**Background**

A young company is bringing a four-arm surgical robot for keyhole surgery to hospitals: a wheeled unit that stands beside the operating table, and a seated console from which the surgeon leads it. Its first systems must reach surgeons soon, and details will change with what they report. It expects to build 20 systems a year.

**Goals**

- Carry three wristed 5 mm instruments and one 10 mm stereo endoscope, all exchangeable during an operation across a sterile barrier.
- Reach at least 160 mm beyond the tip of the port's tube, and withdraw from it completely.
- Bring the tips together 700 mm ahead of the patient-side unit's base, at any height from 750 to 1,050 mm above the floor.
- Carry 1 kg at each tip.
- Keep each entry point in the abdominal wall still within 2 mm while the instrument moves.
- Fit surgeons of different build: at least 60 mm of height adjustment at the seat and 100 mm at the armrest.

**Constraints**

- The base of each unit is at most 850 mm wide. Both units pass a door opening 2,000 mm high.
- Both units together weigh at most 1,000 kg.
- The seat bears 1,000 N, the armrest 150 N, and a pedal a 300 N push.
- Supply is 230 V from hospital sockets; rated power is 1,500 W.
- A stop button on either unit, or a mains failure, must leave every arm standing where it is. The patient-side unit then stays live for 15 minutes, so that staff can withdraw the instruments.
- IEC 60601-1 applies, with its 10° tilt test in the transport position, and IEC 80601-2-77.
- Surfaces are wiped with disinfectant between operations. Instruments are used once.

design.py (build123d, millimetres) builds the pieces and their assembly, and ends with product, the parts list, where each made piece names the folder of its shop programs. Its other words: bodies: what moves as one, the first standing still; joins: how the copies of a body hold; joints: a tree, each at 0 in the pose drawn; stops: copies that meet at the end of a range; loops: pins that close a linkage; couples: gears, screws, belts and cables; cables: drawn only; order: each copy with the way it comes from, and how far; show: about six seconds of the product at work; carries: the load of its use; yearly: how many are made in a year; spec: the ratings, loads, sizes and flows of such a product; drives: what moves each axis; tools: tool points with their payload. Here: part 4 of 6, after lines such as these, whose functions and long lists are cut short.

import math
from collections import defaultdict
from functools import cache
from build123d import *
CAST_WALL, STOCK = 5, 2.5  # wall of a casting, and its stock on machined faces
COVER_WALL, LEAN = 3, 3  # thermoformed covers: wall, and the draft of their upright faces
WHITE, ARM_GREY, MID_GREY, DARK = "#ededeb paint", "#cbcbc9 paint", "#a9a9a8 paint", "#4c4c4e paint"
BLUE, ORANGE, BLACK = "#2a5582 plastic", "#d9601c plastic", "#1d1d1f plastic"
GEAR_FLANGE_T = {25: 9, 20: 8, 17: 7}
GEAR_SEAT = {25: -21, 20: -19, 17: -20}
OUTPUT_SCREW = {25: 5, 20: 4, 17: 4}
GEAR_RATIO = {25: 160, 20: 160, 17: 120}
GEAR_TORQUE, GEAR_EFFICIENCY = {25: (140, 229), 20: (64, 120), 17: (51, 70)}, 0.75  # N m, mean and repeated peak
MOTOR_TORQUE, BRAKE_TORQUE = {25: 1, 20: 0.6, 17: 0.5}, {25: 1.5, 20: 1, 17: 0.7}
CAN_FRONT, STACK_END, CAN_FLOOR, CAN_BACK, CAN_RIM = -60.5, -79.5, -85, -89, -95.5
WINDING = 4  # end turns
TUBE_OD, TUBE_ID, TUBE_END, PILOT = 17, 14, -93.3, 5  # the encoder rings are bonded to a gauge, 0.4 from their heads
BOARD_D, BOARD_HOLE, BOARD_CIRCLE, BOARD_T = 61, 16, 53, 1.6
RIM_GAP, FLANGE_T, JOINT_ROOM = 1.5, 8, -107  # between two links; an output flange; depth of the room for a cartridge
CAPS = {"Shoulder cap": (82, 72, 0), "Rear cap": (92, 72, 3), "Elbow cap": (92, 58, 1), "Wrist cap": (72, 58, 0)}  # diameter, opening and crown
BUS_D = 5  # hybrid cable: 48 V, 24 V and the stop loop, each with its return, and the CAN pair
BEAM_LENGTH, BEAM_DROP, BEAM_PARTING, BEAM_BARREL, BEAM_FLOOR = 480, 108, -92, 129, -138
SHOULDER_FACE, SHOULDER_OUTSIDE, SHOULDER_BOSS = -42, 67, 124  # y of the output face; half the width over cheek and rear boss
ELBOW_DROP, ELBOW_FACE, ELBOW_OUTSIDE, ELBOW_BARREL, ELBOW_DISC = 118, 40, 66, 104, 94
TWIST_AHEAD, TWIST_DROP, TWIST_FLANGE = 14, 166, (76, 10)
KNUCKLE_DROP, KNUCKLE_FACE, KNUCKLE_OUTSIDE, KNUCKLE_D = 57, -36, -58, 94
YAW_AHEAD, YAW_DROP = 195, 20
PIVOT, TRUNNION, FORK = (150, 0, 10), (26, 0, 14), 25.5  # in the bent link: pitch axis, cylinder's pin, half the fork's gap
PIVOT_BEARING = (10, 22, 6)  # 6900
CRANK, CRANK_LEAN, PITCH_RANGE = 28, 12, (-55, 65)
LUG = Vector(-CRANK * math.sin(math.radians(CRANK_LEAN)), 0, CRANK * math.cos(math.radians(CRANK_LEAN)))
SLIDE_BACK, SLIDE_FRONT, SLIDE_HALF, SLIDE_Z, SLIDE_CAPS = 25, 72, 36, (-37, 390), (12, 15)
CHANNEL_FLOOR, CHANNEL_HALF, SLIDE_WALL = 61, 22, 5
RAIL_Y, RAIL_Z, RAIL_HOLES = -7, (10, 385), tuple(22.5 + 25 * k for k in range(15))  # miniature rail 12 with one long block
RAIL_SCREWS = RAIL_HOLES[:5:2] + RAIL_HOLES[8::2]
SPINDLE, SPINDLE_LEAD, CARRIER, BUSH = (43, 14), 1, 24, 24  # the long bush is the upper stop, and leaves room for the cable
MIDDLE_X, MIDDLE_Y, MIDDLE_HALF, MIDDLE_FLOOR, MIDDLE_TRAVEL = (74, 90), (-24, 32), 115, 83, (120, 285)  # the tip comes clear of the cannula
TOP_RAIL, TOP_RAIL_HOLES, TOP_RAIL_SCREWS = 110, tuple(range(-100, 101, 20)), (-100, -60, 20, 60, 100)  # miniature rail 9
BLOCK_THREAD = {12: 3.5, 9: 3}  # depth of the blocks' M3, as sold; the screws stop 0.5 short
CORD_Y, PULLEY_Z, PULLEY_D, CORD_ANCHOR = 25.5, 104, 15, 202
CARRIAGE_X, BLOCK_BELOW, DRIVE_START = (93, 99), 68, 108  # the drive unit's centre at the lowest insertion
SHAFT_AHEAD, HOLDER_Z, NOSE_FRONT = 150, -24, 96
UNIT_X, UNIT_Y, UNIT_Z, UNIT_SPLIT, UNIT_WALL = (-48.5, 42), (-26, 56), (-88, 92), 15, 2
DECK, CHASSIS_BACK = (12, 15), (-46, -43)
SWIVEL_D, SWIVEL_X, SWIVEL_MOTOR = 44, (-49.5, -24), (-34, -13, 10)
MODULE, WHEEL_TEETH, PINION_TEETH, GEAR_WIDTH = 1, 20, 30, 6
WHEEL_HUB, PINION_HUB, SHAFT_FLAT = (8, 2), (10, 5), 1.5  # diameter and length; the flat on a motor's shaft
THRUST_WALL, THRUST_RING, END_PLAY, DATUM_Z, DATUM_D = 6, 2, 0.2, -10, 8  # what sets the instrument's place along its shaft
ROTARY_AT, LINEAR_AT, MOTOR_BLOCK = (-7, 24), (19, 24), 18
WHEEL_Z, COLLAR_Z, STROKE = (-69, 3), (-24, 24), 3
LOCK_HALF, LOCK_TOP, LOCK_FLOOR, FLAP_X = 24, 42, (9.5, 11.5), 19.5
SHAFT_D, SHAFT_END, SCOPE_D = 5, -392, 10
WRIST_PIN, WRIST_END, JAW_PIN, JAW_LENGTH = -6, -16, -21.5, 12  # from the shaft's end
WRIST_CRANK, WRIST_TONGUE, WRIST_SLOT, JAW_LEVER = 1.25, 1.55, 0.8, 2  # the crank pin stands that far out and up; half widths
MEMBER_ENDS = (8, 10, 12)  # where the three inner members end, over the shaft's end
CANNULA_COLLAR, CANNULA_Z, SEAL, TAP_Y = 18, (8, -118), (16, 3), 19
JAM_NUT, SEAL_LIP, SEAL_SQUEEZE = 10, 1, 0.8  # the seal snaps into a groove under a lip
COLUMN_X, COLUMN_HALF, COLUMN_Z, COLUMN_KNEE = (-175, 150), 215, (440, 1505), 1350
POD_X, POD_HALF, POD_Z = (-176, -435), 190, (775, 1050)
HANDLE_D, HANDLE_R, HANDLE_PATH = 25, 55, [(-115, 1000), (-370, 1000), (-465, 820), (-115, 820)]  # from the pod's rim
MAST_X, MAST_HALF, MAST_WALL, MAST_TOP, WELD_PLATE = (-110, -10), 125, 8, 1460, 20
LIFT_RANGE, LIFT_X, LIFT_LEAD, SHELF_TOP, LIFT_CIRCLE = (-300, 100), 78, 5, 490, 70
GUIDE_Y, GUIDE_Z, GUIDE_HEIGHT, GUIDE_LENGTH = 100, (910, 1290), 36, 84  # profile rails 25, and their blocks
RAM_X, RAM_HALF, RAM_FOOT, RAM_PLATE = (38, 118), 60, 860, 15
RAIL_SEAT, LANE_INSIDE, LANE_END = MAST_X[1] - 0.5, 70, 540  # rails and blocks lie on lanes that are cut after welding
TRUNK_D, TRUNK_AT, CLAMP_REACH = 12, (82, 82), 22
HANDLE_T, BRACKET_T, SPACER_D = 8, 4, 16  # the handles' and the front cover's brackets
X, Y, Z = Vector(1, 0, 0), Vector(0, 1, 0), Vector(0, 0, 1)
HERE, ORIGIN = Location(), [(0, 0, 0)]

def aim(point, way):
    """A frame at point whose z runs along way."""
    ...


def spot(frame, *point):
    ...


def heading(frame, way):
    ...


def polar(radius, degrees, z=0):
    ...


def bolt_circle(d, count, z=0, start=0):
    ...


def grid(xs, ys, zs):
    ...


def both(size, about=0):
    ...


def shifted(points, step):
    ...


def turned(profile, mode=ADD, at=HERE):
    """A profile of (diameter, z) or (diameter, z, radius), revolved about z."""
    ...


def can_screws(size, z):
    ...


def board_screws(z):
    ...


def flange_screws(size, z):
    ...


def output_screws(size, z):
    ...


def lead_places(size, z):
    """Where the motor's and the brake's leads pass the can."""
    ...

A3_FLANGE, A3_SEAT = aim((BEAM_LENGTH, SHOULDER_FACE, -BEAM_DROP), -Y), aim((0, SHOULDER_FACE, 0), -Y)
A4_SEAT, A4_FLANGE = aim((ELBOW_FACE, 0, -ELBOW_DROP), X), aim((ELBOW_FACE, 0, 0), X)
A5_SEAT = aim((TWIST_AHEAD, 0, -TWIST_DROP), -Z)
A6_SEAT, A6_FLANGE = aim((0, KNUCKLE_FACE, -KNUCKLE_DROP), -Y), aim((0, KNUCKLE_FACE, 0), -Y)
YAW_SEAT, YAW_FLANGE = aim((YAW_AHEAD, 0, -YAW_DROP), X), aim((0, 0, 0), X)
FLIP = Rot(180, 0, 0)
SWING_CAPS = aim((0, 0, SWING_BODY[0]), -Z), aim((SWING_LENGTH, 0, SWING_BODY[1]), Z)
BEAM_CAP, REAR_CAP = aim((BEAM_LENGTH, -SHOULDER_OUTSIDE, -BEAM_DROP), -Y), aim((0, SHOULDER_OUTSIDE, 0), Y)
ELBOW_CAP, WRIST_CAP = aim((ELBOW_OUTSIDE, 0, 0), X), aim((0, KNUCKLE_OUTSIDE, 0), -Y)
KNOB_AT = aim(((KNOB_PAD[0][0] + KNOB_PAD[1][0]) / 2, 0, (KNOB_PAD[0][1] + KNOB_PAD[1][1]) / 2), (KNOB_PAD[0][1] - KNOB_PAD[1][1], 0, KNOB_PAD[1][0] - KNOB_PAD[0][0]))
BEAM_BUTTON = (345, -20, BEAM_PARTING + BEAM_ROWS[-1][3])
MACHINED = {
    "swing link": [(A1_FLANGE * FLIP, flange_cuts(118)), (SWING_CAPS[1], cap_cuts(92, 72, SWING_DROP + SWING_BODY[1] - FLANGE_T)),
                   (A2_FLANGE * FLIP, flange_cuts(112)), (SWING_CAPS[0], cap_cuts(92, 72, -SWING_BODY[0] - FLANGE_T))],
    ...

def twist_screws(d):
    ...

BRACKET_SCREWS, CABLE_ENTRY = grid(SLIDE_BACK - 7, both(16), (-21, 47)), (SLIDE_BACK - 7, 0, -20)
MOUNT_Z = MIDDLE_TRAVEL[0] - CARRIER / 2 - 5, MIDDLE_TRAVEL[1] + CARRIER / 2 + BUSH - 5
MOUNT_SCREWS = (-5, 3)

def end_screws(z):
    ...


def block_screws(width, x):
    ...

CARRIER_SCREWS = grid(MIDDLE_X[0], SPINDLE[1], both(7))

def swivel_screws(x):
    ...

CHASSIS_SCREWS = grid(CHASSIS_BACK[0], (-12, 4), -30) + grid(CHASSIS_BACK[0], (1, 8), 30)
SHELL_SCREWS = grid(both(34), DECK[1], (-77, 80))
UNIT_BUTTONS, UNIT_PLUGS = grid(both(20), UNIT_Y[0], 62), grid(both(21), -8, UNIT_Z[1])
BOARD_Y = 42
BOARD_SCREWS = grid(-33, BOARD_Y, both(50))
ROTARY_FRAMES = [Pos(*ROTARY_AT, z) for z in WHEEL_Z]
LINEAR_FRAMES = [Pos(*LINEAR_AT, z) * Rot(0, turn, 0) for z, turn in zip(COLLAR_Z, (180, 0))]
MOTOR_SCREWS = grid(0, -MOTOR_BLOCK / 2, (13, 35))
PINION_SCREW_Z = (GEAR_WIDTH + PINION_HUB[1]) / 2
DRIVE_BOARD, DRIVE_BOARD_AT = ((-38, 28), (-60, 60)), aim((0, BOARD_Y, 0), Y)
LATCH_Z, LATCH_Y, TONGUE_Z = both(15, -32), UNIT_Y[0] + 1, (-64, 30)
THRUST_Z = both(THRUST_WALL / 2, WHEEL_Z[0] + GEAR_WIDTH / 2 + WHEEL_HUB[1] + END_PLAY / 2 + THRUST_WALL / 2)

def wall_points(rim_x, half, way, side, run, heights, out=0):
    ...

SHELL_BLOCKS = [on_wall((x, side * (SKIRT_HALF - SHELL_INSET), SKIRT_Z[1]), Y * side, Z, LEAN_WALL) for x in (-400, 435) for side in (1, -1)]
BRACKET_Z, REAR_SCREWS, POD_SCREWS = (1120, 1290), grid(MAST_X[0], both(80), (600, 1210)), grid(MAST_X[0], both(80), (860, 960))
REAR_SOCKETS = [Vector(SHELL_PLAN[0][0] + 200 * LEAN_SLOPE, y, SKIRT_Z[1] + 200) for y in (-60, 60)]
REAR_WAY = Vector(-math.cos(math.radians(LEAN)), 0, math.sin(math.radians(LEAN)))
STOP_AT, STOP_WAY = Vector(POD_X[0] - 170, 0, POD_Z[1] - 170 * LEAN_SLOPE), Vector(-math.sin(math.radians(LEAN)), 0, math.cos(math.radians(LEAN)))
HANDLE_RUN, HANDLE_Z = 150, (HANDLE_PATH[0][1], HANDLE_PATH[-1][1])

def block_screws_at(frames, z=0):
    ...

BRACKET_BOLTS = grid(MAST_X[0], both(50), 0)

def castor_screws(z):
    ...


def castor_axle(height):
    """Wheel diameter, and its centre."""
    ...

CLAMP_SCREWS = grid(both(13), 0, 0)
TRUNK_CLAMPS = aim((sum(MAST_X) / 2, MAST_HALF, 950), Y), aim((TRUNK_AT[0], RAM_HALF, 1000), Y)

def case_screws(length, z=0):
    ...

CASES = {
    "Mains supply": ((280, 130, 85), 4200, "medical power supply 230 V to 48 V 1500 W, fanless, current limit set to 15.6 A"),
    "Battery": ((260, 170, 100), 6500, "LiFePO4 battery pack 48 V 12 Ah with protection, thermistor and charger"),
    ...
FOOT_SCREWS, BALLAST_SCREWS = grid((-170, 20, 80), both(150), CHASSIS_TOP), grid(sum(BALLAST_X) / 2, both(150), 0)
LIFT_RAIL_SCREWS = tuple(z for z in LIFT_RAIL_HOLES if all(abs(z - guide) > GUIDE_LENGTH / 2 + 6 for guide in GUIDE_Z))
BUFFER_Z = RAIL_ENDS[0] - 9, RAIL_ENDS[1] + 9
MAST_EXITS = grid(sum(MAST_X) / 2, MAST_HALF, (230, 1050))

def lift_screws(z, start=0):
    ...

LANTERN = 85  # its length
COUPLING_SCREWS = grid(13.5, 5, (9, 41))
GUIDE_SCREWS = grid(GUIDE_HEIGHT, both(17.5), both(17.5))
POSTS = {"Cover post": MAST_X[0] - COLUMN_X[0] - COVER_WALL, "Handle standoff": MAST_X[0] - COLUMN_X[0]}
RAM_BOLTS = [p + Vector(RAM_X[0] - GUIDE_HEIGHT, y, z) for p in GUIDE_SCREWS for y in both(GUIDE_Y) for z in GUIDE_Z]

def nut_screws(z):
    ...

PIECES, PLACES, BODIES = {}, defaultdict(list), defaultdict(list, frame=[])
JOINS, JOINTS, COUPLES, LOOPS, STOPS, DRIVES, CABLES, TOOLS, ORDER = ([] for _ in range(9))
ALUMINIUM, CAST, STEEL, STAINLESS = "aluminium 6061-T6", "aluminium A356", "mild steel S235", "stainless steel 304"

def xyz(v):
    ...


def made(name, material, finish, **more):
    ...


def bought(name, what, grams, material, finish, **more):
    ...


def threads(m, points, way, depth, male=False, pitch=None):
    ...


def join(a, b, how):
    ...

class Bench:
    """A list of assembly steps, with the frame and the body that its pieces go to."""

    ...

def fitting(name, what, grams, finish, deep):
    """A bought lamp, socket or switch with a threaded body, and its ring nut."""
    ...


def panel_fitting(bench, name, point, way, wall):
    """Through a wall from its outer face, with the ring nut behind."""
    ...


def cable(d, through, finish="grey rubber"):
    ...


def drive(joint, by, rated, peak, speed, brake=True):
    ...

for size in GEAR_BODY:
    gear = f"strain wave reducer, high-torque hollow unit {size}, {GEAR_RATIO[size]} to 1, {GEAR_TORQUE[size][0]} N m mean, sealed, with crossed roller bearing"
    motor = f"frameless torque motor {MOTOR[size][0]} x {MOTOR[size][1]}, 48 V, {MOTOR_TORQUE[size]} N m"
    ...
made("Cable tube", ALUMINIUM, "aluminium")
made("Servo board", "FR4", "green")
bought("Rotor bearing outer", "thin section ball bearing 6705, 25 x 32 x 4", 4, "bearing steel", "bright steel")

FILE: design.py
bought("Rotor bearing inner", "thin section ball bearing 6705, 25 x 32 x 4", 3, "bearing steel", "bright steel")
bought("Motor encoder ring", "magnetic encoder ring 33 x 25 x 4, 32 pole pairs", 7, "ferrite on steel", "blackened steel")
bought("Output encoder ring", "absolute magnetic encoder ring 24 x 17 x 1.5, nonius track", 2, "ferrite on steel", "blackened steel")
for name in CAPS:
    made(name, "ABS", ARM_GREY)


class Cartridge:
    """Builds a joint aside, and screws it into the link on the bench. at: the output face; turned: the output's angle on it."""

    def __init__(self, bench, name, size, at, output_body, turned):
        self.name, self.size, rotor = name, size, name + " rotor"
        self.fixed, work = bench.to(at), bench.aside(at)
        self.output = bench.to(at * Rot(0, 0, turned), output_body)
        _, self.disc, self.input = work.unit([(f"Reducer housing {size}", None), (f"Reducer output {size}", output_body, Rot(0, 0, turned)), (f"Reducer input {size}", rotor)])
        join(liner := work.fit("Cable tube", Z, 100, body=output_body), self.disc, "glue")
        join(shaft := work.fit(f"Rotor shaft {size}", -Z, 50, body=rotor), self.input, "glue")
        join(work.unit([(f"Brake {size}", None), (f"Brake disc {size}", rotor)], -Z, 50)[1], shaft, "glue")  # the disc floats on a hub of its own
        self.motor = work.unit([(f"Stator {size}", None), (f"Rotor {size}", rotor)], -Z, 35)
        join(self.motor[1], shaft, "glue")
        join(self.motor[0], can := work.fit(f"Motor can {size}", -Z, 40), "glue")
        outer, inner = work.unit([("Rotor bearing outer", None), ("Rotor bearing inner", rotor)], -Z, 15, Pos(0, 0, CAN_BACK))
        join(outer, can, "glue")
        join(inner, shaft, "glue")
        work.screws("M3x55", can_screws(size, CAN_RIM), -Z)  # drawn up once the bearing has centred the can
        join(work.fit("Motor encoder ring", -Z, 10, Pos(0, 0, TUBE_END), rotor), shaft, "glue")
        join(work.fit("Output encoder ring", -Z, 10, Pos(0, 0, TUBE_END), output_body), liner, "glue")
        work.fit("Servo board", -Z, 10, Pos(0, 0, CAN_RIM) * Rot(180, 0, 0))
        work.screws("M3x6", board_screws(CAN_RIM - BOARD_T), -Z)
        self.fixed.take(work, name + " cartridge", Z, 110)
        self.fixed.screws("M4x16", flange_screws(size, GEAR_SEAT[size] + GEAR_FLANGE_T[size]), Z)
        self.fixed.joint(rotor, rotor, Z)
        motor_lead, brake_lead = lead_places(size, 0)
        for d, lead, start, side, finish in ((2.5, motor_lead, STACK_END - WINDING, -1, "red rubber"), (1.2, brake_lead, CAN_FRONT, 1, "blue rubber")):
            to_socket = [self.behind(side * 23, -8, (-side * 0.3, -1, 0), 5.5), self.behind(side * 15.5, -20, (-side, -1, 0.3), 4.5)]
            cable(d, [*(work.via(lead + Z * z, -Z) for z in (start, CAN_RIM - BOARD_T)), *to_socket], finish)

    def behind(self, x, y, way, height=7.5):
        """A point on a cable's way over the board."""
        return self.fixed.via((x, y, CAN_RIM - height), way)

    def axis(self, parent, child, way, pose, span, speed):
        """The joint itself. way: +1 if its positive sense is that of the output face."""
        Bench(self.fixed.frame, parent).joint(self.name, child, Z * way, (span[0] - pose, span[1] - pose))
        sense = way if parent == self.fixed.body else -way
        COUPLES.append({"follows": self.name + " rotor", "drive": self.name, "ratio": -sense * GEAR_RATIO[self.size], "between": [self.input, self.disc], "unit": True})
        mean, peak = GEAR_TORQUE[self.size]
        drive(self.name, self.motor, min(mean, MOTOR_TORQUE[self.size] * GEAR_RATIO[self.size] * GEAR_EFFICIENCY), peak, speed)

    def bolt(self, bench):
        """The screws of the link on the output."""
        Bench(self.output.frame, self.output.body, bench.steps).screws(f"M{OUTPUT_SCREW[self.size]}x16", output_screws(self.size, FLANGE_T), Z)

    def through(self, side=-1):
        """The bus from one of the board's two sockets, through the tube, to the output face."""
        return [self.behind(0, side * 17, (0, -side, -0.3), 5), self.fixed.via((0, 0, CAN_RIM + 4), Z), self.output.via((0, 0, -10), Z)]

    def plug(self):
        """The bus, coming from +x to the other socket."""
        return [self.behind(22, 1, (-1, 0.4, 0)), self.behind(2, 17, (-1, 1, 0.3), 6)]

    def spare(self):
        """A knob's or button's lead, coming from +x to its socket."""
        return [self.behind(25, 8, (-1, 0.6, 0), 8.5), self.behind(13, 20, (-1, 1, 0.3), 7)]


def backwards(points):
    return [[body, at, [-c for c in way]] for body, at, way in points[::-1]]


for name in MACHINED:
    made(name.capitalize(), CAST, ARM_GREY)
made("Twist flange", ALUMINIUM, "aluminium")
bought("Guiding knob", "six-axis force knob, 24 V, M8 stud", 70, "plastic", BLUE, threads=threads(8, ORIGIN, -Z, 8, True))
fitting("Release button", "push button 24 V", 6, BLACK, 14)


def cap(bench, name, at, link):
    join(bench.to(at).fit(name, Z, 12), link, "snap")


def arm_links(root, n, pose):
    """From the beam to the bent link. root: the bench at the second joint's output face. Gives that joint, the yaw joint, the beam's bench and the bent link's bench."""
    _, swung, lifted, bent, twisted, knuckled, yawed = pose[:7]
    beam = root.aside(Rot(0, 0, swung), f"beam {n}")
    link = beam.fit("Beam")
    a2 = Cartridge(beam, f"A2 {n}", 25, HERE, root.body, -swung)
    a2.axis(root.body, beam.body, 1, 0, (-90, 90), 15)
    panel_fitting(beam, "Release button", BEAM_BUTTON, -Z, CAST_WALL)

    shoulder = beam.aside(Pos(BEAM_LENGTH, 0, -BEAM_DROP) * Rot(0, lifted, 0), f"shoulder {n}")
    casting = shoulder.fit("Shoulder")
    a3 = Cartridge(shoulder, f"A3 {n}", 25, A3_SEAT, beam.body, lifted)
    a3.axis(beam.body, shoulder.body, -1, lifted, (-95, 25), 20)
    a4 = Cartridge(shoulder, f"A4 {n}", 20, A4_SEAT, f"upper link {n}", bent)
    cap(shoulder, "Rear cap", REAR_CAP, casting)
    beam.take(shoulder, shoulder.body, Y, 130)
    a3.bolt(beam)
    cap(beam, "Shoulder cap", BEAM_CAP, link)

    upper = shoulder.aside(Pos(0, 0, -ELBOW_DROP) * Rot(bent, 0, 0), f"upper link {n}")
    a4.axis(shoulder.body, upper.body, 1, bent, (-90, 90), 20)
    casting = upper.fit("Upper link")
    a5 = Cartridge(upper, f"A5 {n}", 17, A5_SEAT, f"knuckle {n}", -twisted)
    a5.axis(upper.body, f"knuckle {n}", -1, twisted, (-90, 90), 30)
    knuckle = upper.aside(Pos(TWIST_AHEAD, 0, -TWIST_DROP) * Rot(0, 0, twisted), f"knuckle {n}")
    Bench(knuckle.frame, knuckle.body, upper.steps).fit("Twist flange", -Z, 20)
    a5.bolt(upper)
    Bench(upper.frame, upper.body, beam.steps).take(upper, upper.body, X, 130)
    a4.bolt(beam)
    cap(Bench(upper.frame, upper.body, beam.steps), "Elbow cap", ELBOW_CAP, casting)

    knuckle.fit("Knuckle")
    a6 = Cartridge(knuckle, f"A6 {n}", 17, A6_SEAT, f"lower link {n}", -knuckled)
    a6.axis(knuckle.body, f"lower link {n}", -1, knuckled, (8, 178), 30)
    (hung := Bench(knuckle.frame, knuckle.body, beam.steps)).take(knuckle, knuckle.body, -Z, 40)
    for p in twist_screws(KNUCKLE_D + 1):
        hung.screws("M4x16", [p], Vector(p.X, p.Y).normalized(), "Countersunk screw")

    lower = knuckle.aside(Pos(0, 0, -KNUCKLE_DROP) * Rot(0, knuckled, 0), f"lower link {n}")
    casting = lower.fit("Lower link")
    lower.to(KNOB_AT).fit("Guiding knob", Z, 12)
    yaw = Cartridge(lower, f"yaw {n}", 17, YAW_SEAT, f"bent link {n}", yawed)
    yaw.axis(lower.body, f"bent link {n}", 1, yawed, (-90, 90), 60)
    (hung := Bench(lower.frame, lower.body, beam.steps)).take(lower, lower.body, -Y, 130)
    a6.bolt(beam)
    cap(hung, "Wrist cap", WRIST_CAP, casting)

    low, high = BEAM_PARTING, -BEAM_DROP
    cable(BUS_D, [*backwards(a2.plug()), beam.via((54, 0, -92), (1, 0, 1)), beam.via((110, -10, -72), X), beam.via((335, -35, low), (1, -0.3, 0)), beam.via((402, -54.5, low), X),
                  beam.via((450, -56, low - 4), (1, 0, -0.4)), beam.via((BEAM_LENGTH, SHOULDER_FACE - 3, high), Y), *backwards(a3.through(1))])
    cable(BUS_D, [a3.behind(-3, -19, (-0.5, -1, 0), 6), shoulder.via((-16, 56.3, -31), (-0.5, -0.1, -0.9)), shoulder.via((-24, 54.5, -44), (-0.3, -0.8, -0.6)), shoulder.via((-22, 24, -65), (0, -1, -1)),
                  shoulder.via((-38, 14, -79), -X), shoulder.via((-54, 13, -80), (-1, -0.1, -0.4)), *a4.plug()])
    cable(BUS_D, [*a4.through(), upper.via((ELBOW_FACE + 3, 0, 0), X), upper.via((53.5, 0, -24), -Z), upper.via((52, 0, -56), (-0.2, 0, -1)), *a5.plug()])
    cable(BUS_D, [*a5.through(), knuckle.via((0, 0, -5), -Z), knuckle.via((0, 16, -18.5), (0, 1, -0.2)), knuckle.via((6, 48, -22), Y), a6.behind(9, 29, (0, -1, -0.6), 6.5), a6.behind(2, 19, (-1, -1, 0), 6.5)])
    cable(BUS_D, [*a6.through(), lower.via((0, KNUCKLE_FACE - 2, 0), -Y), lower.via((19, -48, -8.5), X), lower.via((52, -46.5, 0), (1, 0.2, 0)), lower.via((76, -28, -3), (1, 1, -0.3)), yaw.behind(3, 17, (0, -0.5, 1), 6)])
    cable(2, [lower.via(spot(KNOB_AT, 0, 0, -8), -Z), lower.via((98, 0, 20), (-1, 0, -1)), *yaw.spare()])
    cable(2, [beam.via(Vector(BEAM_BUTTON) + Z * 14, Z), beam.via((300, 0, -80), -X), beam.via((110, 10, -76), -X), beam.via((54, 8, -92), (-1, 0, -1)), *a2.spare()])
    return a2, yaw, beam, Bench(lower.frame * Pos(YAW_AHEAD, 0, -YAW_DROP) * Rot(yawed, 0, 0), f"bent link {n}", beam.steps)


CYLINDER = "ball screw servo cylinder 48 V 60 W, 2 kN, stroke 50, with brake, encoder and drive"
SPINDLE_DRIVE = "ball screw spindle drive 6 x 1, 22 mm brushless motor 24 V 30 W with brake, encoder and drive"
SWIVEL = "strain wave servo actuator 44 mm with side motor, 24 V 20 W, 500 to 1, 5 N m, with brake, encoder and drive"
GEARMOTOR = "DC gear motor 16 mm, 24 V 8 W, 150 to 1, 0.9 N m, shaft with flat, with encoder"
ACTUATOR = "DC ball screw actuator 16 mm with guided rod, 24 V 8 W, 300 N, 10 mm/s, stroke 6, with encoder"
SCOPE = "stereo endoscope 10 mm with full HD camera head, 12 V"
bought("Pitch cylinder", CYLINDER, 330, "aluminium", "black anodised aluminium")
bought("Pitch rod", CYLINDER, 55, "steel", "bright steel")
bought("Spindle motor", SPINDLE_DRIVE, 170, "steel", "blackened steel")
bought("Spindle", SPINDLE_DRIVE, 40, "steel", "bright steel")
bought("Spindle nut", SPINDLE_DRIVE, 15, "steel", "bright steel")
bought("Spindle bush", "sintered bronze bush 6 x 14 x 24", 20, "sintered bronze", "bronze")
for width, grams in ((12, (240, 54)), (9, (84, 26))):
    guide = f"profile rail and carriage miniature {width}, long"
    bought(f"Rail {width}", guide, grams[0], "stainless steel", "bright steel")
    bought(f"Rail block {width}", guide, grams[1], "stainless steel", "steel", threads=threads(3, block_screws(width, {12: 13, 9: 10}[width]), -X, BLOCK_THREAD[width]))
bought("Cord pulley", "ball-bearing cord pulley 15 x 4 x 5", 4, "steel", "steel")
bought("Swivel case", SWIVEL, 210, "aluminium", "black anodised aluminium", threads=threads(3, CHASSIS_SCREWS, -X, 3.5))
bought("Swivel output", SWIVEL, 35, "steel", "bright steel", threads=threads(3, swivel_screws(CARRIAGE_X[1] - SHAFT_AHEAD), X, 6))
bought("Gearmotor", GEARMOTOR, 75, "steel", "steel", threads=threads(3, MOTOR_SCREWS, Y, 3.6))
bought("Gearmotor shaft", GEARMOTOR, 2, "steel", "bright steel")
bought("Linear actuator", ACTUATOR, 75, "steel", "blackened steel", threads=threads(3, MOTOR_SCREWS, Y, 3.6))
bought("Actuator rod", ACTUATOR, 11, "steel", "bright steel", threads=threads(5, [(0, 0, 1.5)], Z, 9))
bought("Standoff", "hexagon standoff M3 x 27, male and female", 4, "brass", "nickel", threads=threads(3, ORIGIN, -Z, 3, True) + threads(3, [(0, 0, BOARD_Y - DECK[1])], -Z, 7))
fitting("Unit button", "square push button 12 x 18, 24 V", 3, BLUE, 10)
fitting("Unit plug", "push-pull plug and socket with bend relief", 8, BLUE, 8)
for d in (SHAFT_D, SCOPE_D):
    bought(f"Cannula seal {d}", f"trocar seal for {d} mm shafts, with lip and duckbill", 1, "silicone", ORANGE)
for name in ("Stopcock", "Stopcock plug"):
    bought(name, "one-way Luer stopcock for carbon dioxide", 0.5, "plastic", ORANGE)
for length in (4, 5):
    bought(f"Spring pin 1x{length}", f"coiled spring pin ISO 8750 1 x {length}", 0.02, "stainless steel", "stainless steel")
bought("Cable bush", "ribbed nylon cable bush 8 x 5.5 x 12", 0.4, "nylon", BLACK)
bought("Clamp screw", "knurled thumb screw M4 x 9", 3, "stainless steel", "stainless steel", threads=threads(4, ORIGIN, Z, 9, True))
bought("Camera head", SCOPE, 700, "aluminium", ARM_GREY)
bought("Endoscope", SCOPE, 150, "stainless steel", "grey steel")
PIECES["Pivot bearing outer"] = PIECES["Pivot bearing inner"] = {"bought": "BEARING 6900"}
for name in ("Pitch bracket", "Spindle mount", "Nut carrier", "Drive chassis"):
    made(name, ALUMINIUM, "aluminium")
made("Slide", "aluminium 6063-T6", MID_GREY)
made("Slide nose", ALUMINIUM, ARM_GREY, threads=threads(10, [(NOSE_FRONT, 0, HOLDER_Z)], -X, 21))
made("Middle section", ALUMINIUM, "grey anodised aluminium")
made("Carriage", ALUMINIUM, "grey anodised aluminium")
made("Cannula holder", "stainless steel 303", "stainless steel", threads=threads(10, [(0, 0, SHAFT_AHEAD - NOSE_FRONT + 15.5)], -Z, 27, True))
made("Holder nut", ALUMINIUM, "black anodised aluminium", threads=threads(10, ORIGIN, Z, JAM_NUT))
for name in ("Slide cap", "Near shell", "Far shell"):
    made(name, "ABS", MID_GREY)
for name in ("Sterile lock", "Lock flap", "Instrument housing", "Bottom plate"):
    made(name, "PETG", "#b9b9b8 plastic")
made("Release clip", "PETG", BLUE)
made("Cannula", "resin", ORANGE)
made("Camera cannula", "resin", "clear")
made("Drive board", "FR4", "green")
made("Pinion", "brass C360", "brass")
made("Datum post", "stainless steel 303", "stainless steel")
for name in ("Instrument shaft", "Bend tube", "Roll tube", "Jaw rod", "Shaft wheel", "Tip wheel", "Thrust ring", "Bend collar", "Jaw collar", "Wrist clevis", "Wrist pin"):
    made(name, "stainless steel 316", "stainless steel")  # tubes, clevis and pins from hard-drawn stock
for name in ("Drive fork", "Wrist link", "Crank pin", "Tip head", "Jaw"):
    made(name, "stainless steel 420", "stainless steel")  # hardened and tempered to 46 HRC

def pitch_linkage(bent, yaw, n, pitched):
    """The bent link with its cylinder. Gives the slide's bench, still aside, and what hangs it on."""
    link = bent.fit("Bent link", X, 30)
    yaw.bolt(bent)
    slide = bent.aside(Pos(PIVOT) * Rot(0, pitched, 0), f"slide {n}")
    lug = spot(Pos(PIVOT) * Rot(0, pitched, 0), *LUG)
    run = lug - Vector(TRUNNION)
    case = bent.to(Pos(TRUNNION) * Rot(0, -math.degrees(math.atan2(run.Z, run.X)), 0), f"pitch cylinder {n}")
    motor = [case.place("Pitch cylinder"), case.place("Pitch rod", Pos(run.length, 0, 0), f"pitch rod {n}")]
    bent.step(motor, X, 170)
    bent.pin(6, 90, Vector(TRUNNION) + Y * 45, -Y, link)
    bent.joint(f"pitch {n}", slide.body, Y, [a - pitched for a in PITCH_RANGE], PIVOT)
    bent.joint(case.body, case.body, Y, (-12, 12), TRUNNION)
    case.joint(f"pitch rod {n}", f"pitch rod {n}", X, (97 - run.length, 149 - run.length), kind="slide")
    LOOPS.append({"between": [f"pitch rod {n}", slide.body], "at": xyz(spot(slide.frame, *LUG)), "axis": xyz(heading(bent.frame, Y))})
    drive(f"pitch {n}", motor, 25, 40, 60)
    cable(BUS_D, [*yaw.through(), bent.via((3, 0, 0), X), bent.via((20, 0, -12), (1, 0, -0.7)), bent.via((48, 0, -14), (1, 0, 0.5)), case.via((34, 0, -13), Z)])
    cable(3.5, [case.via((40, 0, -13), -Z), bent.via((74, -14, -18), (2, -1, -2)), bent.via((98, -20, -20), (2, 0, 1)), bent.via((122, -6, -2), (5, 1, 1)),
                slide.via(CABLE_ENTRY, X), slide.via((43, 4, -4), Z), slide.via((SPINDLE[0], SPINDLE[1] - 4, MOUNT_Z[0] - 85), Z)])  # the bow in the fork is its slack for the whole pitch

    def hang(bracket):
        hung = Bench(slide.frame, slide.body, bent.steps)
        hung.take(slide, slide.body, X, 80)
        hung.pin(6, 50, LUG + Y * 25, -Y, bracket)
        pin = hung.pin(10, 80, Y * 40, -Y, bracket)
        for side in (Y, -Y):
            outer, inner = bent.unit([("Pivot bearing outer", None), ("Pivot bearing inner", slide.body)], side, 15, aim(Vector(PIVOT) + side * (40 - PIVOT_BEARING[2]), side))
            join(outer, link, "glue")
            join(inner, pin, "press")
        return hung

    return slide, hang


def telescope(slide, n, height):
    """Three sections. height: the drive unit's centre on the slide. Gives the bracket, and the benches of the middle and the carriage."""
    u = (height - DRIVE_START) / 2
    z, stroke = MIDDLE_TRAVEL[0] + u, MIDDLE_TRAVEL[1] - MIDDLE_TRAVEL[0]
    middle, carriage = slide.to(Pos(0, 0, z), f"middle section {n}"), slide.to(Pos(SHAFT_AHEAD, 0, height), f"carriage {n}")
    slide.fit("Slide")
    bracket = slide.fit("Pitch bracket", -X, 20)
    slide.screws("M4x12", BRACKET_SCREWS, -X)
    join(slide.fit("Cable bush", -X, 15, aim(CABLE_ENTRY, X)), bracket, "press")

    spindle = slide.aside()
    motor, screw, nut = spindle.unit([("Spindle motor", None), ("Spindle", f"spindle {n}"), ("Spindle nut", middle.body, Pos(0, 0, z - MOUNT_Z[0] - CARRIER / 2))], at=Pos(*SPINDLE, MOUNT_Z[0]))
    join(motor, low := spindle.fit("Spindle mount", Z, 250, Pos(0, 0, MOUNT_Z[0])), "glue")
    join(nut, carrier := spindle.fit("Nut carrier", Z, 190, Pos(0, 0, z), middle.body), "glue")
    high = spindle.fit("Spindle mount", Z, 30, Pos(0, 0, MOUNT_Z[1]))
    join(bush := spindle.fit("Spindle bush", Z, 30, Pos(*SPINDLE, MOUNT_Z[1] + 5 - BUSH)), high, "press")
    slide.take(spindle, f"spindle drive {n}", Z, 400)
    slide.screws("M3x10", grid(SLIDE_BACK, MOUNT_SCREWS, MOUNT_Z), -X, "Button screw")
    slide.unit([("Rail 12", None), ("Rail block 12", middle.body, Pos(0, 0, z))], X, 30, Pos(CHANNEL_FLOOR, RAIL_Y, 0))
    slide.screws("M3x8", grid(CHANNEL_FLOOR + 4.5, RAIL_Y, RAIL_SCREWS), X)
    slide.screws("M3x6", [(SLIDE_FRONT, CORD_Y, CORD_ANCHOR)], X)  # anchors the cords
    slide.fit("Slide cap", Z, 20)
    slide.screws("M4x12", end_screws(SLIDE_Z[1] + 4), Z)

    section, centre = middle.fit("Middle section", X, 30), sum(MIDDLE_X) / 2
    middle.screws("M3x8", shifted(block_screws(12, MIDDLE_FLOOR - 4), Y * RAIL_Y), X)
    middle.screws("M3x10", shifted(CARRIER_SCREWS, X * 5), X)
    for end in both(PULLEY_Z):
        pulley = middle.fit("Cord pulley", X, 25, aim((centre, CORD_Y - 2.5, end), Y))
        join(middle.pin(4, 14, (centre, MIDDLE_Y[1] - 14, end), Y, section), pulley, "press")  # by its inner ring; the sheave turns on it
    middle.unit([("Rail 9", None), ("Rail block 9", carriage.body, Pos(0, 0, height - BLOCK_BELOW - z))], X, 20, Pos(MIDDLE_FLOOR, RAIL_Y, 0))
    middle.screws("M3x8", grid(MIDDLE_FLOOR + 3, RAIL_Y, TOP_RAIL_SCREWS), X)

    back, front = (x - SHAFT_AHEAD for x in CARRIAGE_X)
    top = carriage.aside()
    top.fit("Carriage")
    swivel = top.unit([("Swivel case", f"drive unit {n}"), ("Swivel output", None)], X, 20)
    top.screws("M3x8", swivel_screws(back + 3), -X)
    top.screws("M3x6", [(back, CORD_Y, -BLOCK_BELOW)], -X)  # clamps their other ends, pulled taut
    carriage.take(top, carriage.body, X, 30)
    carriage.screws("M3x6", shifted(block_screws(9, front - 2.5), Vector(0, RAIL_Y, -BLOCK_BELOW)), X)

    slide.joint(f"insertion {n}", middle.body, Z, (-u, stroke - u), (CHANNEL_FLOOR, RAIL_Y, z), "slide")
    slide.joint(f"spindle {n}", f"spindle {n}", Z, point=(*SPINDLE, MOUNT_Z[0]))
    middle.joint(carriage.body, carriage.body, Z, (-u, stroke - u), (MIDDLE_FLOOR, RAIL_Y, 0), "slide")
    carriage.joint(f"swivel {n}", f"drive unit {n}", X, (-30, 30), (front, 0, 0), after={f"insertion {n}": stroke - u})  # once the tip is out of the cannula
    COUPLES.append({"follows": f"spindle {n}", "drive": f"insertion {n}", "ratio": -360 / SPINDLE_LEAD, "between": [screw, nut], "unit": True})
    COUPLES.append({"follows": carriage.body, "drive": f"insertion {n}", "ratio": 1, "cable": True})
    STOPS.extend({"joint": f"insertion {n}", "at": at, "between": [carrier, mount]} for at, mount in ((-u, low), (stroke - u, bush)))
    drive(f"insertion {n}", (motor, screw), 180, 400, 50)  # the carriage goes twice as fast, with half the force
    drive(f"swivel {n}", swivel, 5, 11, 60)
    r = PULLEY_D / 2 + 0.5
    for way in (1, -1):  # the cords that double the travel
        cable(1, [slide.via((centre - r, CORD_Y, CORD_ANCHOR + way * 2.75), Z * way), middle.via((centre - r, CORD_Y, way * PULLEY_Z), Z * way), middle.via((centre, CORD_Y, way * (PULLEY_Z + r)), X),
                  middle.via((centre + r, CORD_Y, way * PULLEY_Z), -Z * way), carriage.via((centre + r + 0.5 - SHAFT_AHEAD, CORD_Y, way * 2.75 - BLOCK_BELOW), -Z * way)], "steel")
    return bracket, middle, carriage


def drive_unit(carriage, n):
    """Four motors on a chassis, in a split housing, and the sterile lock. Gives the bench, the lock and the outputs (body, motor, gear or fork)."""
    unit = carriage.to(body=f"drive unit {n}")
    work, outputs = unit.aside(), []
    work.fit("Drive chassis")
    work.fit("Datum post", -Y, 10, aim((0, DECK[0], DATUM_Z), -Y))
    work.screws("M4x10", [(0, DECK[1], DATUM_Z)], Y, "Countersunk screw")
    mesh = math.degrees(math.atan2(-ROTARY_AT[1], -ROTARY_AT[0])) + 180 / PINION_TEETH
    for name, frame, z in zip(("bend push", "jaw push"), LINEAR_FRAMES, COLLAR_Z):
        motor, body = work.aside(frame), f"{name} {n}"
        parts = motor.unit([("Linear actuator", None), ("Actuator rod", body)])
        motor.step([fork := work.place("Drive fork", Pos(0, 0, z), body)], -Z, 10)
        motor.to(body=body).screws("M5x10", [(0, 0, -1.5)], -Z)
        work.take(motor, body, Y, 45)
        work.to(frame).screws("M3x6", shifted(MOTOR_SCREWS, -3 * Y), -Y, "Countersunk screw")
        unit.joint(body, body, Z, both(STROKE), (*LINEAR_AT, z), "slide")
        outputs.append((body, parts, fork))
    for name, frame in zip(("shaft pinion", "tip pinion"), ROTARY_FRAMES):
        motor, body = work.aside(frame), f"{name} {n}"
        parts = motor.unit([("Gearmotor", None), ("Gearmotor shaft", body, Rot(0, 0, mesh))])
        hub = motor.to(Rot(0, 0, mesh) * FLIP, body)
        pinion = hub.fit("Pinion", Z, 15)
        hub.screws("M3x4", [(SHAFT_FLAT + 4, 0, PINION_SCREW_Z)], X, "Set screw")
        work.take(motor, body, Y, 30)
        work.to(frame).screws("M3x6", shifted(MOTOR_SCREWS, -3 * Y), -Y, "Countersunk screw")
        unit.to(frame).joint(body, body, Z)
        outputs.append((body, parts, pinion))
    unit.take(work, unit.body, X, 60)
    unit.screws("M3x6", shifted(CHASSIS_SCREWS, 3 * X), X)
    unit.step([unit.place("Standoff", aim((p.X, DECK[1], p.Z), Y)) for p in BOARD_SCREWS], Y, 10)
    unit.fit("Drive board", Y, 20, DRIVE_BOARD_AT)
    unit.screws("M3x6", shifted(BOARD_SCREWS, Y * BOARD_T), Y)
    near = unit.aside()
    shell = near.fit("Near shell")
    for name, points, way in (("Unit button", UNIT_BUTTONS, -Y), ("Unit plug", UNIT_PLUGS, Z)):
        for p in points:
            panel_fitting(near, name, p, way, UNIT_WALL)
    unit.take(near, f"near shell {n}", -Y, 60)
    unit.fit("Far shell", Y, 50)
    unit.screws("2.9x13", shifted(SHELL_SCREWS, 3 * Y), Y, "Tapping screw")
    join(lock := unit.fit("Sterile lock", -Y, 45), shell, "snap")
    for x in both(FLAP_X):
        join(unit.fit("Lock flap", -Y, 45, Pos(x, 7.9, (LOCK_TOP + UNIT_Z[0]) / 2)), lock, "snap")
    socket = BOARD_Y + BOARD_T + 1.5
    for frame, z in zip(ROTARY_FRAMES + LINEAR_FRAMES, (-12, 12, -36, 36)):  # each motor's ribbon: supply and encoder
        cable(1.5, [unit.via(spot(frame, 0, 8, 48), Y), unit.via((24, BOARD_Y - 5, z), X), unit.via((32, BOARD_Y, z), Y), unit.via((24, socket, z), -X)], "red rubber")
    cable(2, [unit.via((SWIVEL_X[1] - 6, SWIVEL_D / 2, 0), Y), unit.via((-41.5, BOARD_Y - 2, 0), Y), unit.via((-34, socket, 0), X)])
    starts = [(3, UNIT_PLUGS[1] - Z * 8, -Z, -12), *((2, p + Y * 10, Y, x) for p, x in zip(UNIT_BUTTONS, (3, 6)))]
    for d, start, way, x in starts:  # the bus and the buttons' leads go round the deck's end
        cable(d, [unit.via(start, way), unit.via(((start.X + x) / 2, 0, 77), (x - start.X, 14, 6)), unit.via((x, 13.5, 88), Y), unit.via((x, socket - 4, 70), (0, 1, -1)), unit.via((x, socket, 56), -Z)])
    return unit, lock, outputs[2:] + outputs[:2]


WHEEL_TURN = Rot(0, 0, math.degrees(math.atan2(ROTARY_AT[1], ROTARY_AT[0])))


def geared(joint, wheel, output):
    COUPLES.append({"follows": output[0], "drive": joint, "ratio": -WHEEL_TEETH / PINION_TEETH, "between": [output[2], wheel]})


def instrument(unit, n, lock, outputs):
    """A wristed grasper: four coaxial members, worked by two wheels and two collars. All its welds are laser welds; it is greased with silicone, sterilised by gas and used once."""
    work = unit.aside()
    housing = work.fit("Instrument housing")
    shaft, bend, roll, rod = (work.to(Pos(0, 0, SHAFT_END), f"{name} {n}") for name in ("shaft", "bend tube", "roll tube", "jaw rod"))
    members = zip(("Shaft wheel", "Bend collar", "Tip wheel", "Jaw collar"), ("Instrument shaft", "Bend tube", "Roll tube", "Jaw rod"), (WHEEL_Z[0], COLLAR_Z[0], WHEEL_Z[1], COLLAR_Z[1]), (shaft, bend, roll, rod))
    core, hubs, tubes = work.aside(), [], []
    for hub, member, z, bench in members:
        welded = work.aside(body=bench.body)
        tubes.append(welded.fit(member))
        hubs.append(welded.fit(hub, Z, 25, Pos(0, 0, z) * WHEEL_TURN))
        join(hubs[-1], tubes[-1], "weld")
        if bench is shaft:  # against a gauge, which sets the end play
            join(welded.fit("Thrust ring", Z, 10, Pos(0, 0, THRUST_Z[1] + END_PLAY / 2)), tubes[0], "weld")
        core.take(welded, f"{member.lower()} {n}, welded", *(() if bench is shaft else (Z, 440)))
    work.take(core, f"members {n}", Y, 30)
    join(work.fit("Bottom plate", Y, 15), housing, "glue")
    clips = [work.fit("Release clip", -Y, 25, Pos(0, 0, sum(LATCH_Z) / 2) * Rot(0, turn, 0)) for turn in (0, 180)]
    wrist, tip, jaw = (shaft.to(body=f"{name} {n}") for name in ("wrist", "tip", "jaw"))
    join(clevis := shaft.fit("Wrist clevis", -Z, 10), tubes[0], "weld")
    cranked = wrist.aside()
    link = cranked.fit("Wrist link")
    cranked.fit("Crank pin", Y, 5, aim((WRIST_CRANK, 0, WRIST_PIN + WRIST_CRANK), Y))  # it turns in the link, and the clevis keeps it in
    wrist.take(cranked, wrist.body, -Z, 10)
    for side in (Y, -Y):
        join(shaft.fit("Wrist pin", side, 5, aim(Z * WRIST_PIN, side)), clevis, "weld")
    fixed = tip.aside()
    head = fixed.fit("Tip head")
    join(fixed.fit("Jaw", -Z, 10, Pos(0, 0, JAW_PIN)), head, "weld")  # the two are then hardened as one
    tip.take(fixed, tip.body, -Z, 10)
    join(wrist.fit("Spring pin 1x4", -Y, 9, aim((1.4, 2, WRIST_END + 2), -Y)), link, "press")
    jaw.fit("Jaw", -X, 10, Pos(0, 0, JAW_PIN) * Rot(0, 0, 180))
    join(tip.fit("Spring pin 1x5", -Y, 10, aim((0, 2.5, JAW_PIN), -Y)), head, "press")
    unit.take(work, f"instrument {n}", -Y, 45)
    for clip in clips:
        join(clip, housing, "glue")
        join(clip, lock, "snap")

    unit.joint(f"shaft roll {n}", shaft.body, Z, (-180, 180), (0, 0, WHEEL_Z[0]))
    unit.joint(roll.body, roll.body, Z, point=(0, 0, WHEEL_Z[1]))
    shaft.joint(bend.body, bend.body, Z, both(STROKE), (0, 0, 100), "slide")
    unit.joint(rod.body, rod.body, Z, both(STROKE), (0, 0, COLLAR_Z[1]), "slide")
    shaft.joint(wrist.body, wrist.body, Y, (0, 90), (0, 0, WRIST_PIN))
    wrist.joint(f"tip roll {n}", tip.body, Z, (-180, 180), (0, 0, WRIST_END))
    tip.joint(jaw.body, jaw.body, Y, (0, 40), (0, 0, JAW_PIN))
    geared(f"shaft roll {n}", hubs[0], outputs[0])
    geared(roll.body, hubs[2], outputs[1])
    # The controller adds the shaft's roll to the tip's, and the wrist's 1.2 mm short cut to the jaw's stroke; the crank's ratio is its mean
    for follows, joint, ratio in ((roll.body, f"tip roll {n}", 1), (bend.body, wrist.body, -2 * WRIST_CRANK / 90), (rod.body, jaw.body, -math.radians(JAW_LEVER))):
        COUPLES.append({"follows": follows, "drive": joint, "ratio": round(ratio, 4), "cable": True})
    for member, collar, (body, _, fork) in zip((bend, rod), hubs[1::2], outputs[2:]):
        COUPLES.append({"follows": body, "drive": member.body, "ratio": 1, "between": [fork, collar]})
    # The tip's roll and the jaw are held by their current limits to what the flexible shaft and the rope bear
    for joint, output, rating in zip((f"shaft roll {n}", f"tip roll {n}", wrist.body, jaw.body), outputs, ((0.55, 0.8, 360), (0.15, 0.2, 360), (0.32, 0.42, 360), (0.14, 0.2, 280))):
        drive(joint, output[1], *rating, False)
    cable(0.8, [bend.via((1.65, 0, MEMBER_ENDS[0]), -Z), wrist.via((WRIST_CRANK, 0, WRIST_PIN + WRIST_CRANK + 0.5), -Z)], "steel")  # spring wire that pushes and pulls the crank pin
    cable(1.4, [roll.via((0, 0, MEMBER_ENDS[1]), -Z), shaft.via((0, 0, 0), -Z), tip.via((0, 0, WRIST_END + 4), -Z)], "steel")  # hollow flexible shaft
    cable(0.45, [rod.via((0, 0, MEMBER_ENDS[2]), -Z), shaft.via((0, 0, 0), -Z), tip.via((0, 0, WRIST_END + 4), -Z), tip.via((0, 0, JAW_PIN + 3.8), -Z),
                 jaw.via((JAW_LEVER * 0.8, -0.6, JAW_PIN + JAW_LEVER * 0.65), (0.6, 0, -0.8)), jaw.via((JAW_LEVER, -0.6, JAW_PIN - 1), -Z)], "steel")  # the rope inside it, welded to the jaw's rim
    TOOLS.append({"on": head, "at": xyz(spot(shaft.frame, 0, 0, JAW_PIN - JAW_LENGTH)), "payload_kg": 1})


def endoscope(unit, n, lock, outputs):
    """The camera arm uses one output; the other three idle."""
    head, scope = unit.unit([("Camera head", None), ("Endoscope", f"shaft {n}", WHEEL_TURN)], -Y, 45)
    join(head, lock, "snap")
    unit.joint(f"shaft roll {n}", f"shaft {n}", Z, (-180, 180), (0, 0, WHEEL_Z[0]))
    geared(f"shaft roll {n}", scope, outputs[0])
    TOOLS.append({"on": scope, "at": xyz(spot(unit.frame, 0, 0, SHAFT_END - 12)), "payload_kg": 1})
    drive(f"shaft roll {n}", outputs[0][1], 0.55, 0.8, 360, False)
    for (body, parts, _), rating in zip(outputs[1:], ((0.9, 1.3, 240), (300, 400, 10), (300, 400, 10))):
        drive(body, parts, *rating, False)


def arm(root, n, pose):
    """One arm, built aside. Gives its second joint and its bench."""
    a2, yaw, beam, bent = arm_links(root, n, pose)
    slide, hang = pitch_linkage(bent, yaw, n, pose[7])
    bracket, middle, carriage = telescope(slide, n, pose[8])
    unit, lock, outputs = drive_unit(carriage, n)
    (endoscope if n == CAMERA_ARM else instrument)(unit, n, lock, outputs)
    nose = slide.aside()
    holder = nose.to(aim((SHAFT_AHEAD, 0, HOLDER_Z), -X))
    holder.fit("Cannula holder")
    holder.fit("Holder nut", Z, 30, Pos(0, 0, SHAFT_AHEAD - NOSE_FRONT - JAM_NUT))
    nose.fit("Slide nose", -X, 25)
    port, (tube_name, shaft) = nose.to(Pos(SHAFT_AHEAD, 0, 0)), ("Camera cannula", SCOPE_D) if n == CAMERA_ARM else ("Cannula", SHAFT_D)
    cannula = port.fit(tube_name, Z, 120)
    join(port.fit(f"Cannula seal {shaft}", Z, 10, Pos(0, 0, CANNULA_Z[0] - SEAL_LIP - SEAL[1] + SEAL_SQUEEZE / 2)), cannula, "snap")
    tap = port.unit([("Stopcock", None), ("Stopcock plug", f"gas tap {n}")], Y, 10, Pos(0, TAP_Y, 0))
    join(tap[0], cannula, "glue")
    port.joint(f"gas tap {n}", f"gas tap {n}", Z, (0, 90), (0, TAP_Y, 0), holds_by=tap)
    nose.fit("Clamp screw", X, 15, aim((SHAFT_AHEAD + CANNULA_COLLAR / 2 - 0.1, 0, HOLDER_Z), X))
    slide.take(nose, f"nose {n}", -Z, 260)
    slide.screws("M4x12", end_screws(SLIDE_Z[0] - 4), -Z)
    hang(bracket)
    x, y, plug = MIDDLE_X[0] + 2.5, SPINDLE[1], UNIT_PLUGS[1] + Z * 36
    cable(3.5, [slide.via((SPINDLE[0], y - 11, 60), -Y), slide.via((36, -25, 82), Z), slide.via((36, -25, 255), Z), slide.via((44, -19, 266), (4, 3, 0)),
                middle.via((52, -13, 32), -Z), middle.via((52.5, 2, 19), Y), middle.via((62, y, 19), X), middle.via((x, y, 42), Z)])  # a rolling loop for the whole travel
    cable(4, [middle.via((x, y, 42), Z), middle.via((x, y, MIDDLE_HALF), Z), unit.via((-52, 6, 178), (0.3, -0.1, 1)), unit.via((-12, -2, 228), X), unit.via((plug.X + 3, plug.Y, 180), -Z), unit.via(plug, -Z)], "black rubber")
    return a2, beam


SERVO = "servo motor 48 V 400 W with brake, encoder and 5 to 1 planetary gear"
BALL_SCREW, LIFT_GUIDE, SUPPORT = "ball screw and nut 25 x 5 with safety nut, 16.9 kN", "profile rail and carriages 25, standard, 26.5 kN", "ball screw support bearing FK20, fixed end"
for name in ("Skirt", "Base shell", "Base collar", "Column front", "Column rear", "Sleeve", "Head cover", "Handle pod"):
    made(name, "ABS", WHITE)
for name in ("Cover block", "Panel block"):
    made(name, ALUMINIUM, "aluminium")
for name in ("Chassis", "Ballast", "Mast", "Mast foot", "Shelf", "Ram", "Ram back", "Ram foot", "Ram top", "Cover bracket", "Handle bracket"):
    made(name, STEEL, DARK)
made("Chin", "PETG", ARM_GREY)
made("Lamp panel", "acrylic", "#77777a plastic")
made("Handle", STAINLESS, "stainless steel")
made("Sleeve back", "aluminium 5052-H32", WHITE)
made("Head plate", ALUMINIUM, ARM_GREY)
made("Hanger", ALUMINIUM, ARM_GREY)
made("Head rib", ALUMINIUM, "aluminium")
made("Lantern", ALUMINIUM, "aluminium")
for name, (_, grams, what) in CASES.items():
    bought(name, what, grams, "aluminium", "grey steel")
bought("Lift motor", SERVO, 2700, "steel", "blackened steel")
bought("Lift motor shaft", SERVO, 60, "steel", "bright steel")
bought("Coupling", "clamping bellows coupling 14 and 17, 20 N m", 140, "aluminium", "aluminium", threads=threads(4, shifted(COUPLING_SCREWS, -5.75 * Y), -Y, 9))
bought("Screw support", SUPPORT, 820, "steel", "blackened steel")
bought("Support ring", SUPPORT, 240, "bearing steel", "bright steel")
bought("Ball screw", BALL_SCREW, 2100, "steel", "bright steel")
bought("Ball nut", BALL_SCREW, 400, "steel", "bright steel")
bought("Lift rail", LIFT_GUIDE, 2800, "steel", "bright steel")
bought("Lift block", LIFT_GUIDE, 510, "steel", "steel", threads=threads(6, GUIDE_SCREWS, -X, 9))
bought("Rail buffer", "rail end stop 25 with polyurethane buffer", 70, "steel", "blackened steel")
for name, reach in POSTS.items():
    bought(name, f"hexagon standoff M8 x {reach}, male and female", 90, "steel", "zinc steel", threads=threads(8, ORIGIN, -Z, 8, True) + threads(8, [(0, 0, reach)], -Z, 16))
made("Handle plug", ALUMINIUM, "aluminium")
bought("Handle spacer", "spacer washer 16 x 9 x 3", 3, "stainless steel", "stainless steel")
bought("Cover limiter", "compression limiter 10 x 8.2 x 3", 0.6, "steel", "zinc steel")
bought("Earth lug", "toothed ring terminal M5 for 2.5 mm2", 2, "copper", "nickel")
bought("Cable clamp", "two-piece cable clamp for 12 mm", 22, "plastic", BLACK)
for d in (14, 25):
    bought(f"Grommet {d}", f"rubber grommet for a {d} mm hole in 8 mm plate", d / 5, "rubber", "black rubber")
fitting("Lamp", "LED positioning light 24 V 1 W", 18, BLACK, 22)
fitting("Mains inlet", "locking mains inlet 230 V 16 A with earth and two-pole breaker", 25, BLACK, 30)
fitting("Link socket", "locking fibre and stop loop socket", 25, BLACK, 30)
fitting("Stop button", "emergency stop button, two channels", 38, "red plastic", 40)
for unit in ("Cart", "Console"):
    castor = {"Cart": "swivel castor 80, 300 kg, with electric total lock 24 V", "Console": "swivel castor 70, 150 kg, with electric total lock 24 V"}[unit]
    for part, grams, material, finish in (("plate", 300, "steel", "zinc steel"), ("fork", 250, "steel", "zinc steel"), ("wheel", 190, "polyurethane", "grey plastic")):
        bought(f"{unit} castor {part}", castor, grams, material, finish)


def castors(bench, unit, points, screw, hole, plug):
    """Their locks' leads run under the floor, and up through a hole to a plug."""
    for k, p in enumerate(points, 1):
        at, fork, wheel = bench.to(Pos(p)), f"{unit.lower()} castor {k}", f"{unit.lower()} wheel {k}"
        at.unit([(f"{unit} castor plate", None), (f"{unit} castor fork", fork), (f"{unit} castor wheel", wheel)], -Z, 20)
        at.screws(screw, castor_screws(-4), -Z)
        at.joint(fork, fork, Z)
        at.to(body=fork).joint(wheel, wheel, Y, point=castor_axle(p.Z)[1])
        inward, up = math.copysign(1, hole[0] - p.X), Vector(*hole, p.Z) + polar(5, 90 * k + 45)
        edge = p + Vector(50 * inward, 0, -2)
        run = Vector(up.X - edge.X, up.Y - edge.Y).normalized()
        cable(2.5, [bench.via(edge, X * inward), bench.via(edge + X * 14 * inward + run * 14 - 6 * Z, run), bench.via(up - run * 16 - 14 * Z, run), bench.via(up, Z), bench.via(up + 40 * Z, Z), plug])


def case(bench, name, at):
    bench.fit(name, Z, 10, at)
    bench.to(at).screws("M5x10", case_screws(CASES[name][0][0], 2), Z)


def weldment(bench, first, *others):
    """others: (name, the way it comes from). Fillet welds: MAG in steel, TIG in aluminium."""
    frame = bench.aside()
    main = frame.fit(first)
    for name, way in others:
        join(frame.fit(name, way, 20), main, "weld")
    return frame


def with_blocks(bench, name, frames, kind="Cover block", at=HERE):
    """A cover with its blocks bonded in, aside."""
    work = bench.aside(at)
    shell = work.fit(name)
    for frame in frames:
        join(work.fit(kind, heading(frame, -Z), 25, frame), shell, "glue")
    return work, shell


def earth_stud(bench, point, turn):
    """A lug on bare metal, under a screw of its own. Gives the wire's end in it."""
    stud = bench.to(Pos(point) * Rot(0, 0, turn))
    stud.fit("Earth lug", Z, 10)
    stud.screws("M5x10", [Z], Z)
    return stud.via((18, 0, 2.5), -X)


def trunk_clamp(bench, at):
    bench.to(at).fit("Cable clamp", Z, 10)
    bench.to(at).screws("M5x40", shifted(CLAMP_SCREWS, Z * (CLAMP_REACH + 10)), Z)


def lift(base):
    """Mast, rails, ball screw and ram. Gives the ram's bench."""
    ram, screw = base.to(body="ram"), "lift screw"
    base.take(weldment(base, "Mast", ("Mast foot", -Z), ("Shelf", X)), "mast", Z, 20)
    base.screws("M12x40", shifted(FOOT_SCREWS, Z * WELD_PLATE), Z)
    for d, p, way in (*((25, p, Y) for p in MAST_EXITS), (14, (MAST_X[0], 0, 910), -X)):
        base.fit(f"Grommet {d}", way, 15, aim(p, way))
    trunk_clamp(base, TRUNK_CLAMPS[0])
    for y in both(GUIDE_Y):
        rail = base.to(Pos(RAIL_SEAT, y, 0))
        _, *runners = rail.unit([("Lift rail", None), *(("Lift block", ram.body, Pos(0, 0, z)) for z in GUIDE_Z)], X, 20)
        buffers = [rail.fit("Rail buffer", X, 20, Pos(0, 0, z)) for z in BUFFER_Z]
        rail.screws("M6x20", grid(13, 0, LIFT_RAIL_SCREWS + BUFFER_Z), X)
    shelf, drive_end = base.to(Pos(LIFT_X, 0, SHELF_TOP)), base.aside(Pos(LIFT_X, 0, SHELF_TOP - WELD_PLATE - LANTERN))
    _, ring = shelf.unit([("Screw support", None), ("Support ring", screw)], Z, 40)
    spindle, nut = shelf.unit([("Ball screw", screw), ("Ball nut", ram.body, Pos(0, 0, RAM_FOOT - SHELF_TOP))], Z, 90)
    motor = drive_end.unit([("Lift motor", None), ("Lift motor shaft", screw)])
    coupling = drive_end.fit("Coupling", Z, 30, Pos(0, 0, 11), screw)
    drive_end.to(Pos(0, 0, 11), screw).screws("M4x12", COUPLING_SCREWS, Y)
    drive_end.fit("Lantern", Z, 70, Pos(0, 0, LANTERN))
    drive_end.screws("M6x20", bolt_circle(LIFT_CIRCLE, 4, -8, 45), -Z)
    base.take(drive_end, "lift motor")
    base.path(-52 * Z, 150 * X)
    base.screws("M6x50", lift_screws(SHELF_TOP + 15, 45), Z)
    for a, b, how in ((ring, spindle, "press"), (coupling, spindle, "clamp"), (coupling, motor[1], "clamp")):
        join(a, b, how)
    base.take(weldment(ram, "Ram", ("Ram foot", -Z), ("Ram top", Z), ("Ram back", -X)), "ram", Z, 180)
    ram.screws("M6x20", RAM_BOLTS, X)
    ram.screws("M6x20", nut_screws(RAM_FOOT - 10), -Z)
    trunk_clamp(ram, TRUNK_CLAMPS[1])
    base.joint("column", ram.body, Z, LIFT_RANGE, (RAIL_SEAT + 20, 0, sum(GUIDE_Z) / 2), "slide")
    shelf.joint(screw, screw, Z)
    COUPLES.append({"follows": screw, "drive": "column", "ratio": -360 / LIFT_LEAD, "between": [spindle, nut], "unit": True})
    STOPS.extend({"joint": "column", "at": at, "between": list(pair)} for at, pair in zip(LIFT_RANGE, zip(runners, buffers)))
    drive("column", motor, 4000, 8000, 30)
    return ram


def cart_covers(base, ram):
    work, shell = with_blocks(base, "Base shell", SHELL_BLOCKS)
    join(work.fit("Base collar", Z, 20), shell, "glue")
    for name, p in zip(("Mains inlet", "Link socket"), REAR_SOCKETS):
        panel_fitting(work, name, p, REAR_WAY, COVER_WALL)
    base.take(work, "base shell", Z, 1760)  # for service it slides 260 up the column, and the battery and supplies come out under it
    base.screws("M5x12", block_screws_at(SHELL_BLOCKS, -COVER_WALL), -Z, "Button screw")
    ram.fit("Sleeve back", Z, 480)
    for z in BRACKET_Z:
        base.fit("Cover bracket", -X, 220, Pos(0, 0, z))
        base.screws("M6x12", shifted(BRACKET_BOLTS, Vector(-BRACKET_T, 0, z)), -X)
    base.step([base.place("Cover post", aim(p, -X)) for p in REAR_SCREWS], -X, 12)
    for name, way in (("Column front", 1), ("Column rear", -1)):
        base.fit(name)
        base.path(70 * Z, way * 180 * X)
    for side in (1, -1):
        points, normal = wall_points(0, COLUMN_HALF, 1, side, 80, BRACKET_Z)
        base.screws("M4x8", points, normal, "Button screw")
    base.step([base.place("Cover limiter", aim((COLUMN_X[0], p.Y, p.Z), X)) for p in REAR_SCREWS], -X, 10)
    base.screws("M8x16", shifted(REAR_SCREWS, X * (COLUMN_X[0] - MAST_X[0])), -X, "Button screw")
    base.step([base.place("Handle standoff", aim(p, -X)) for p in POD_SCREWS], -X, 80)
    base.fit("Handle bracket", -X, 20)
    base.screws("M8x20", shifted(POD_SCREWS, X * (COLUMN_X[0] - MAST_X[0] - HANDLE_T)), -X)
    pod = base.aside()
    pod.fit("Handle pod")
    panel_fitting(pod, "Stop button", STOP_AT, STOP_WAY, COVER_WALL)
    base.take(pod, "handle pod", -X, 200)
    for side in (1, -1):
        (p,), normal = wall_points(POD_X[0], POD_HALF, -1, side, 0, [0], HANDLE_D / 2)
        base.step([base.place("Handle spacer", aim(q, -normal)) for q in wall_points(POD_X[0], POD_HALF, -1, side, HANDLE_RUN, HANDLE_Z)[0]], normal, 10)  # steel bears on steel through the pod's wall
        handle = base.aside(Pos(p) * Rot(0, 0, side * LEAN))
        loop = handle.fit("Handle")
        for z in HANDLE_Z:
            join(handle.fit("Handle plug", X, 55, aim((HANDLE_PATH[0][0], 0, z), X)), loop, "glue")
        base.take(handle, f"handle {side}", normal, 20)
        base.screws("M8x40", wall_points(POD_X[0], POD_HALF, -1, side, HANDLE_RUN, HANDLE_Z, HANDLE_D)[0], normal, "Button screw")


def swing_link(ram, seat, n, turned):
    """An outer arm's first joint. turned: the link's heading. Gives the joint, the swing link's bench at the first joint's output face, and the link."""
    a1 = Cartridge(ram, f"A1 {n}", 25, seat, f"swing link {n}", -turned)
    a1.axis(ram.body, f"swing link {n}", -1, turned, (-180, 0) if turned < 0 else (0, 180), 15)
    swing = ram.to(Pos(seat.position) * Rot(0, 0, turned), f"swing link {n}")
    link = swing.fit("Swing link", -Z, 20)
    a1.bolt(swing)
    cap(swing, "Shoulder cap", SWING_CAPS[0], link)
    return a1, swing, link
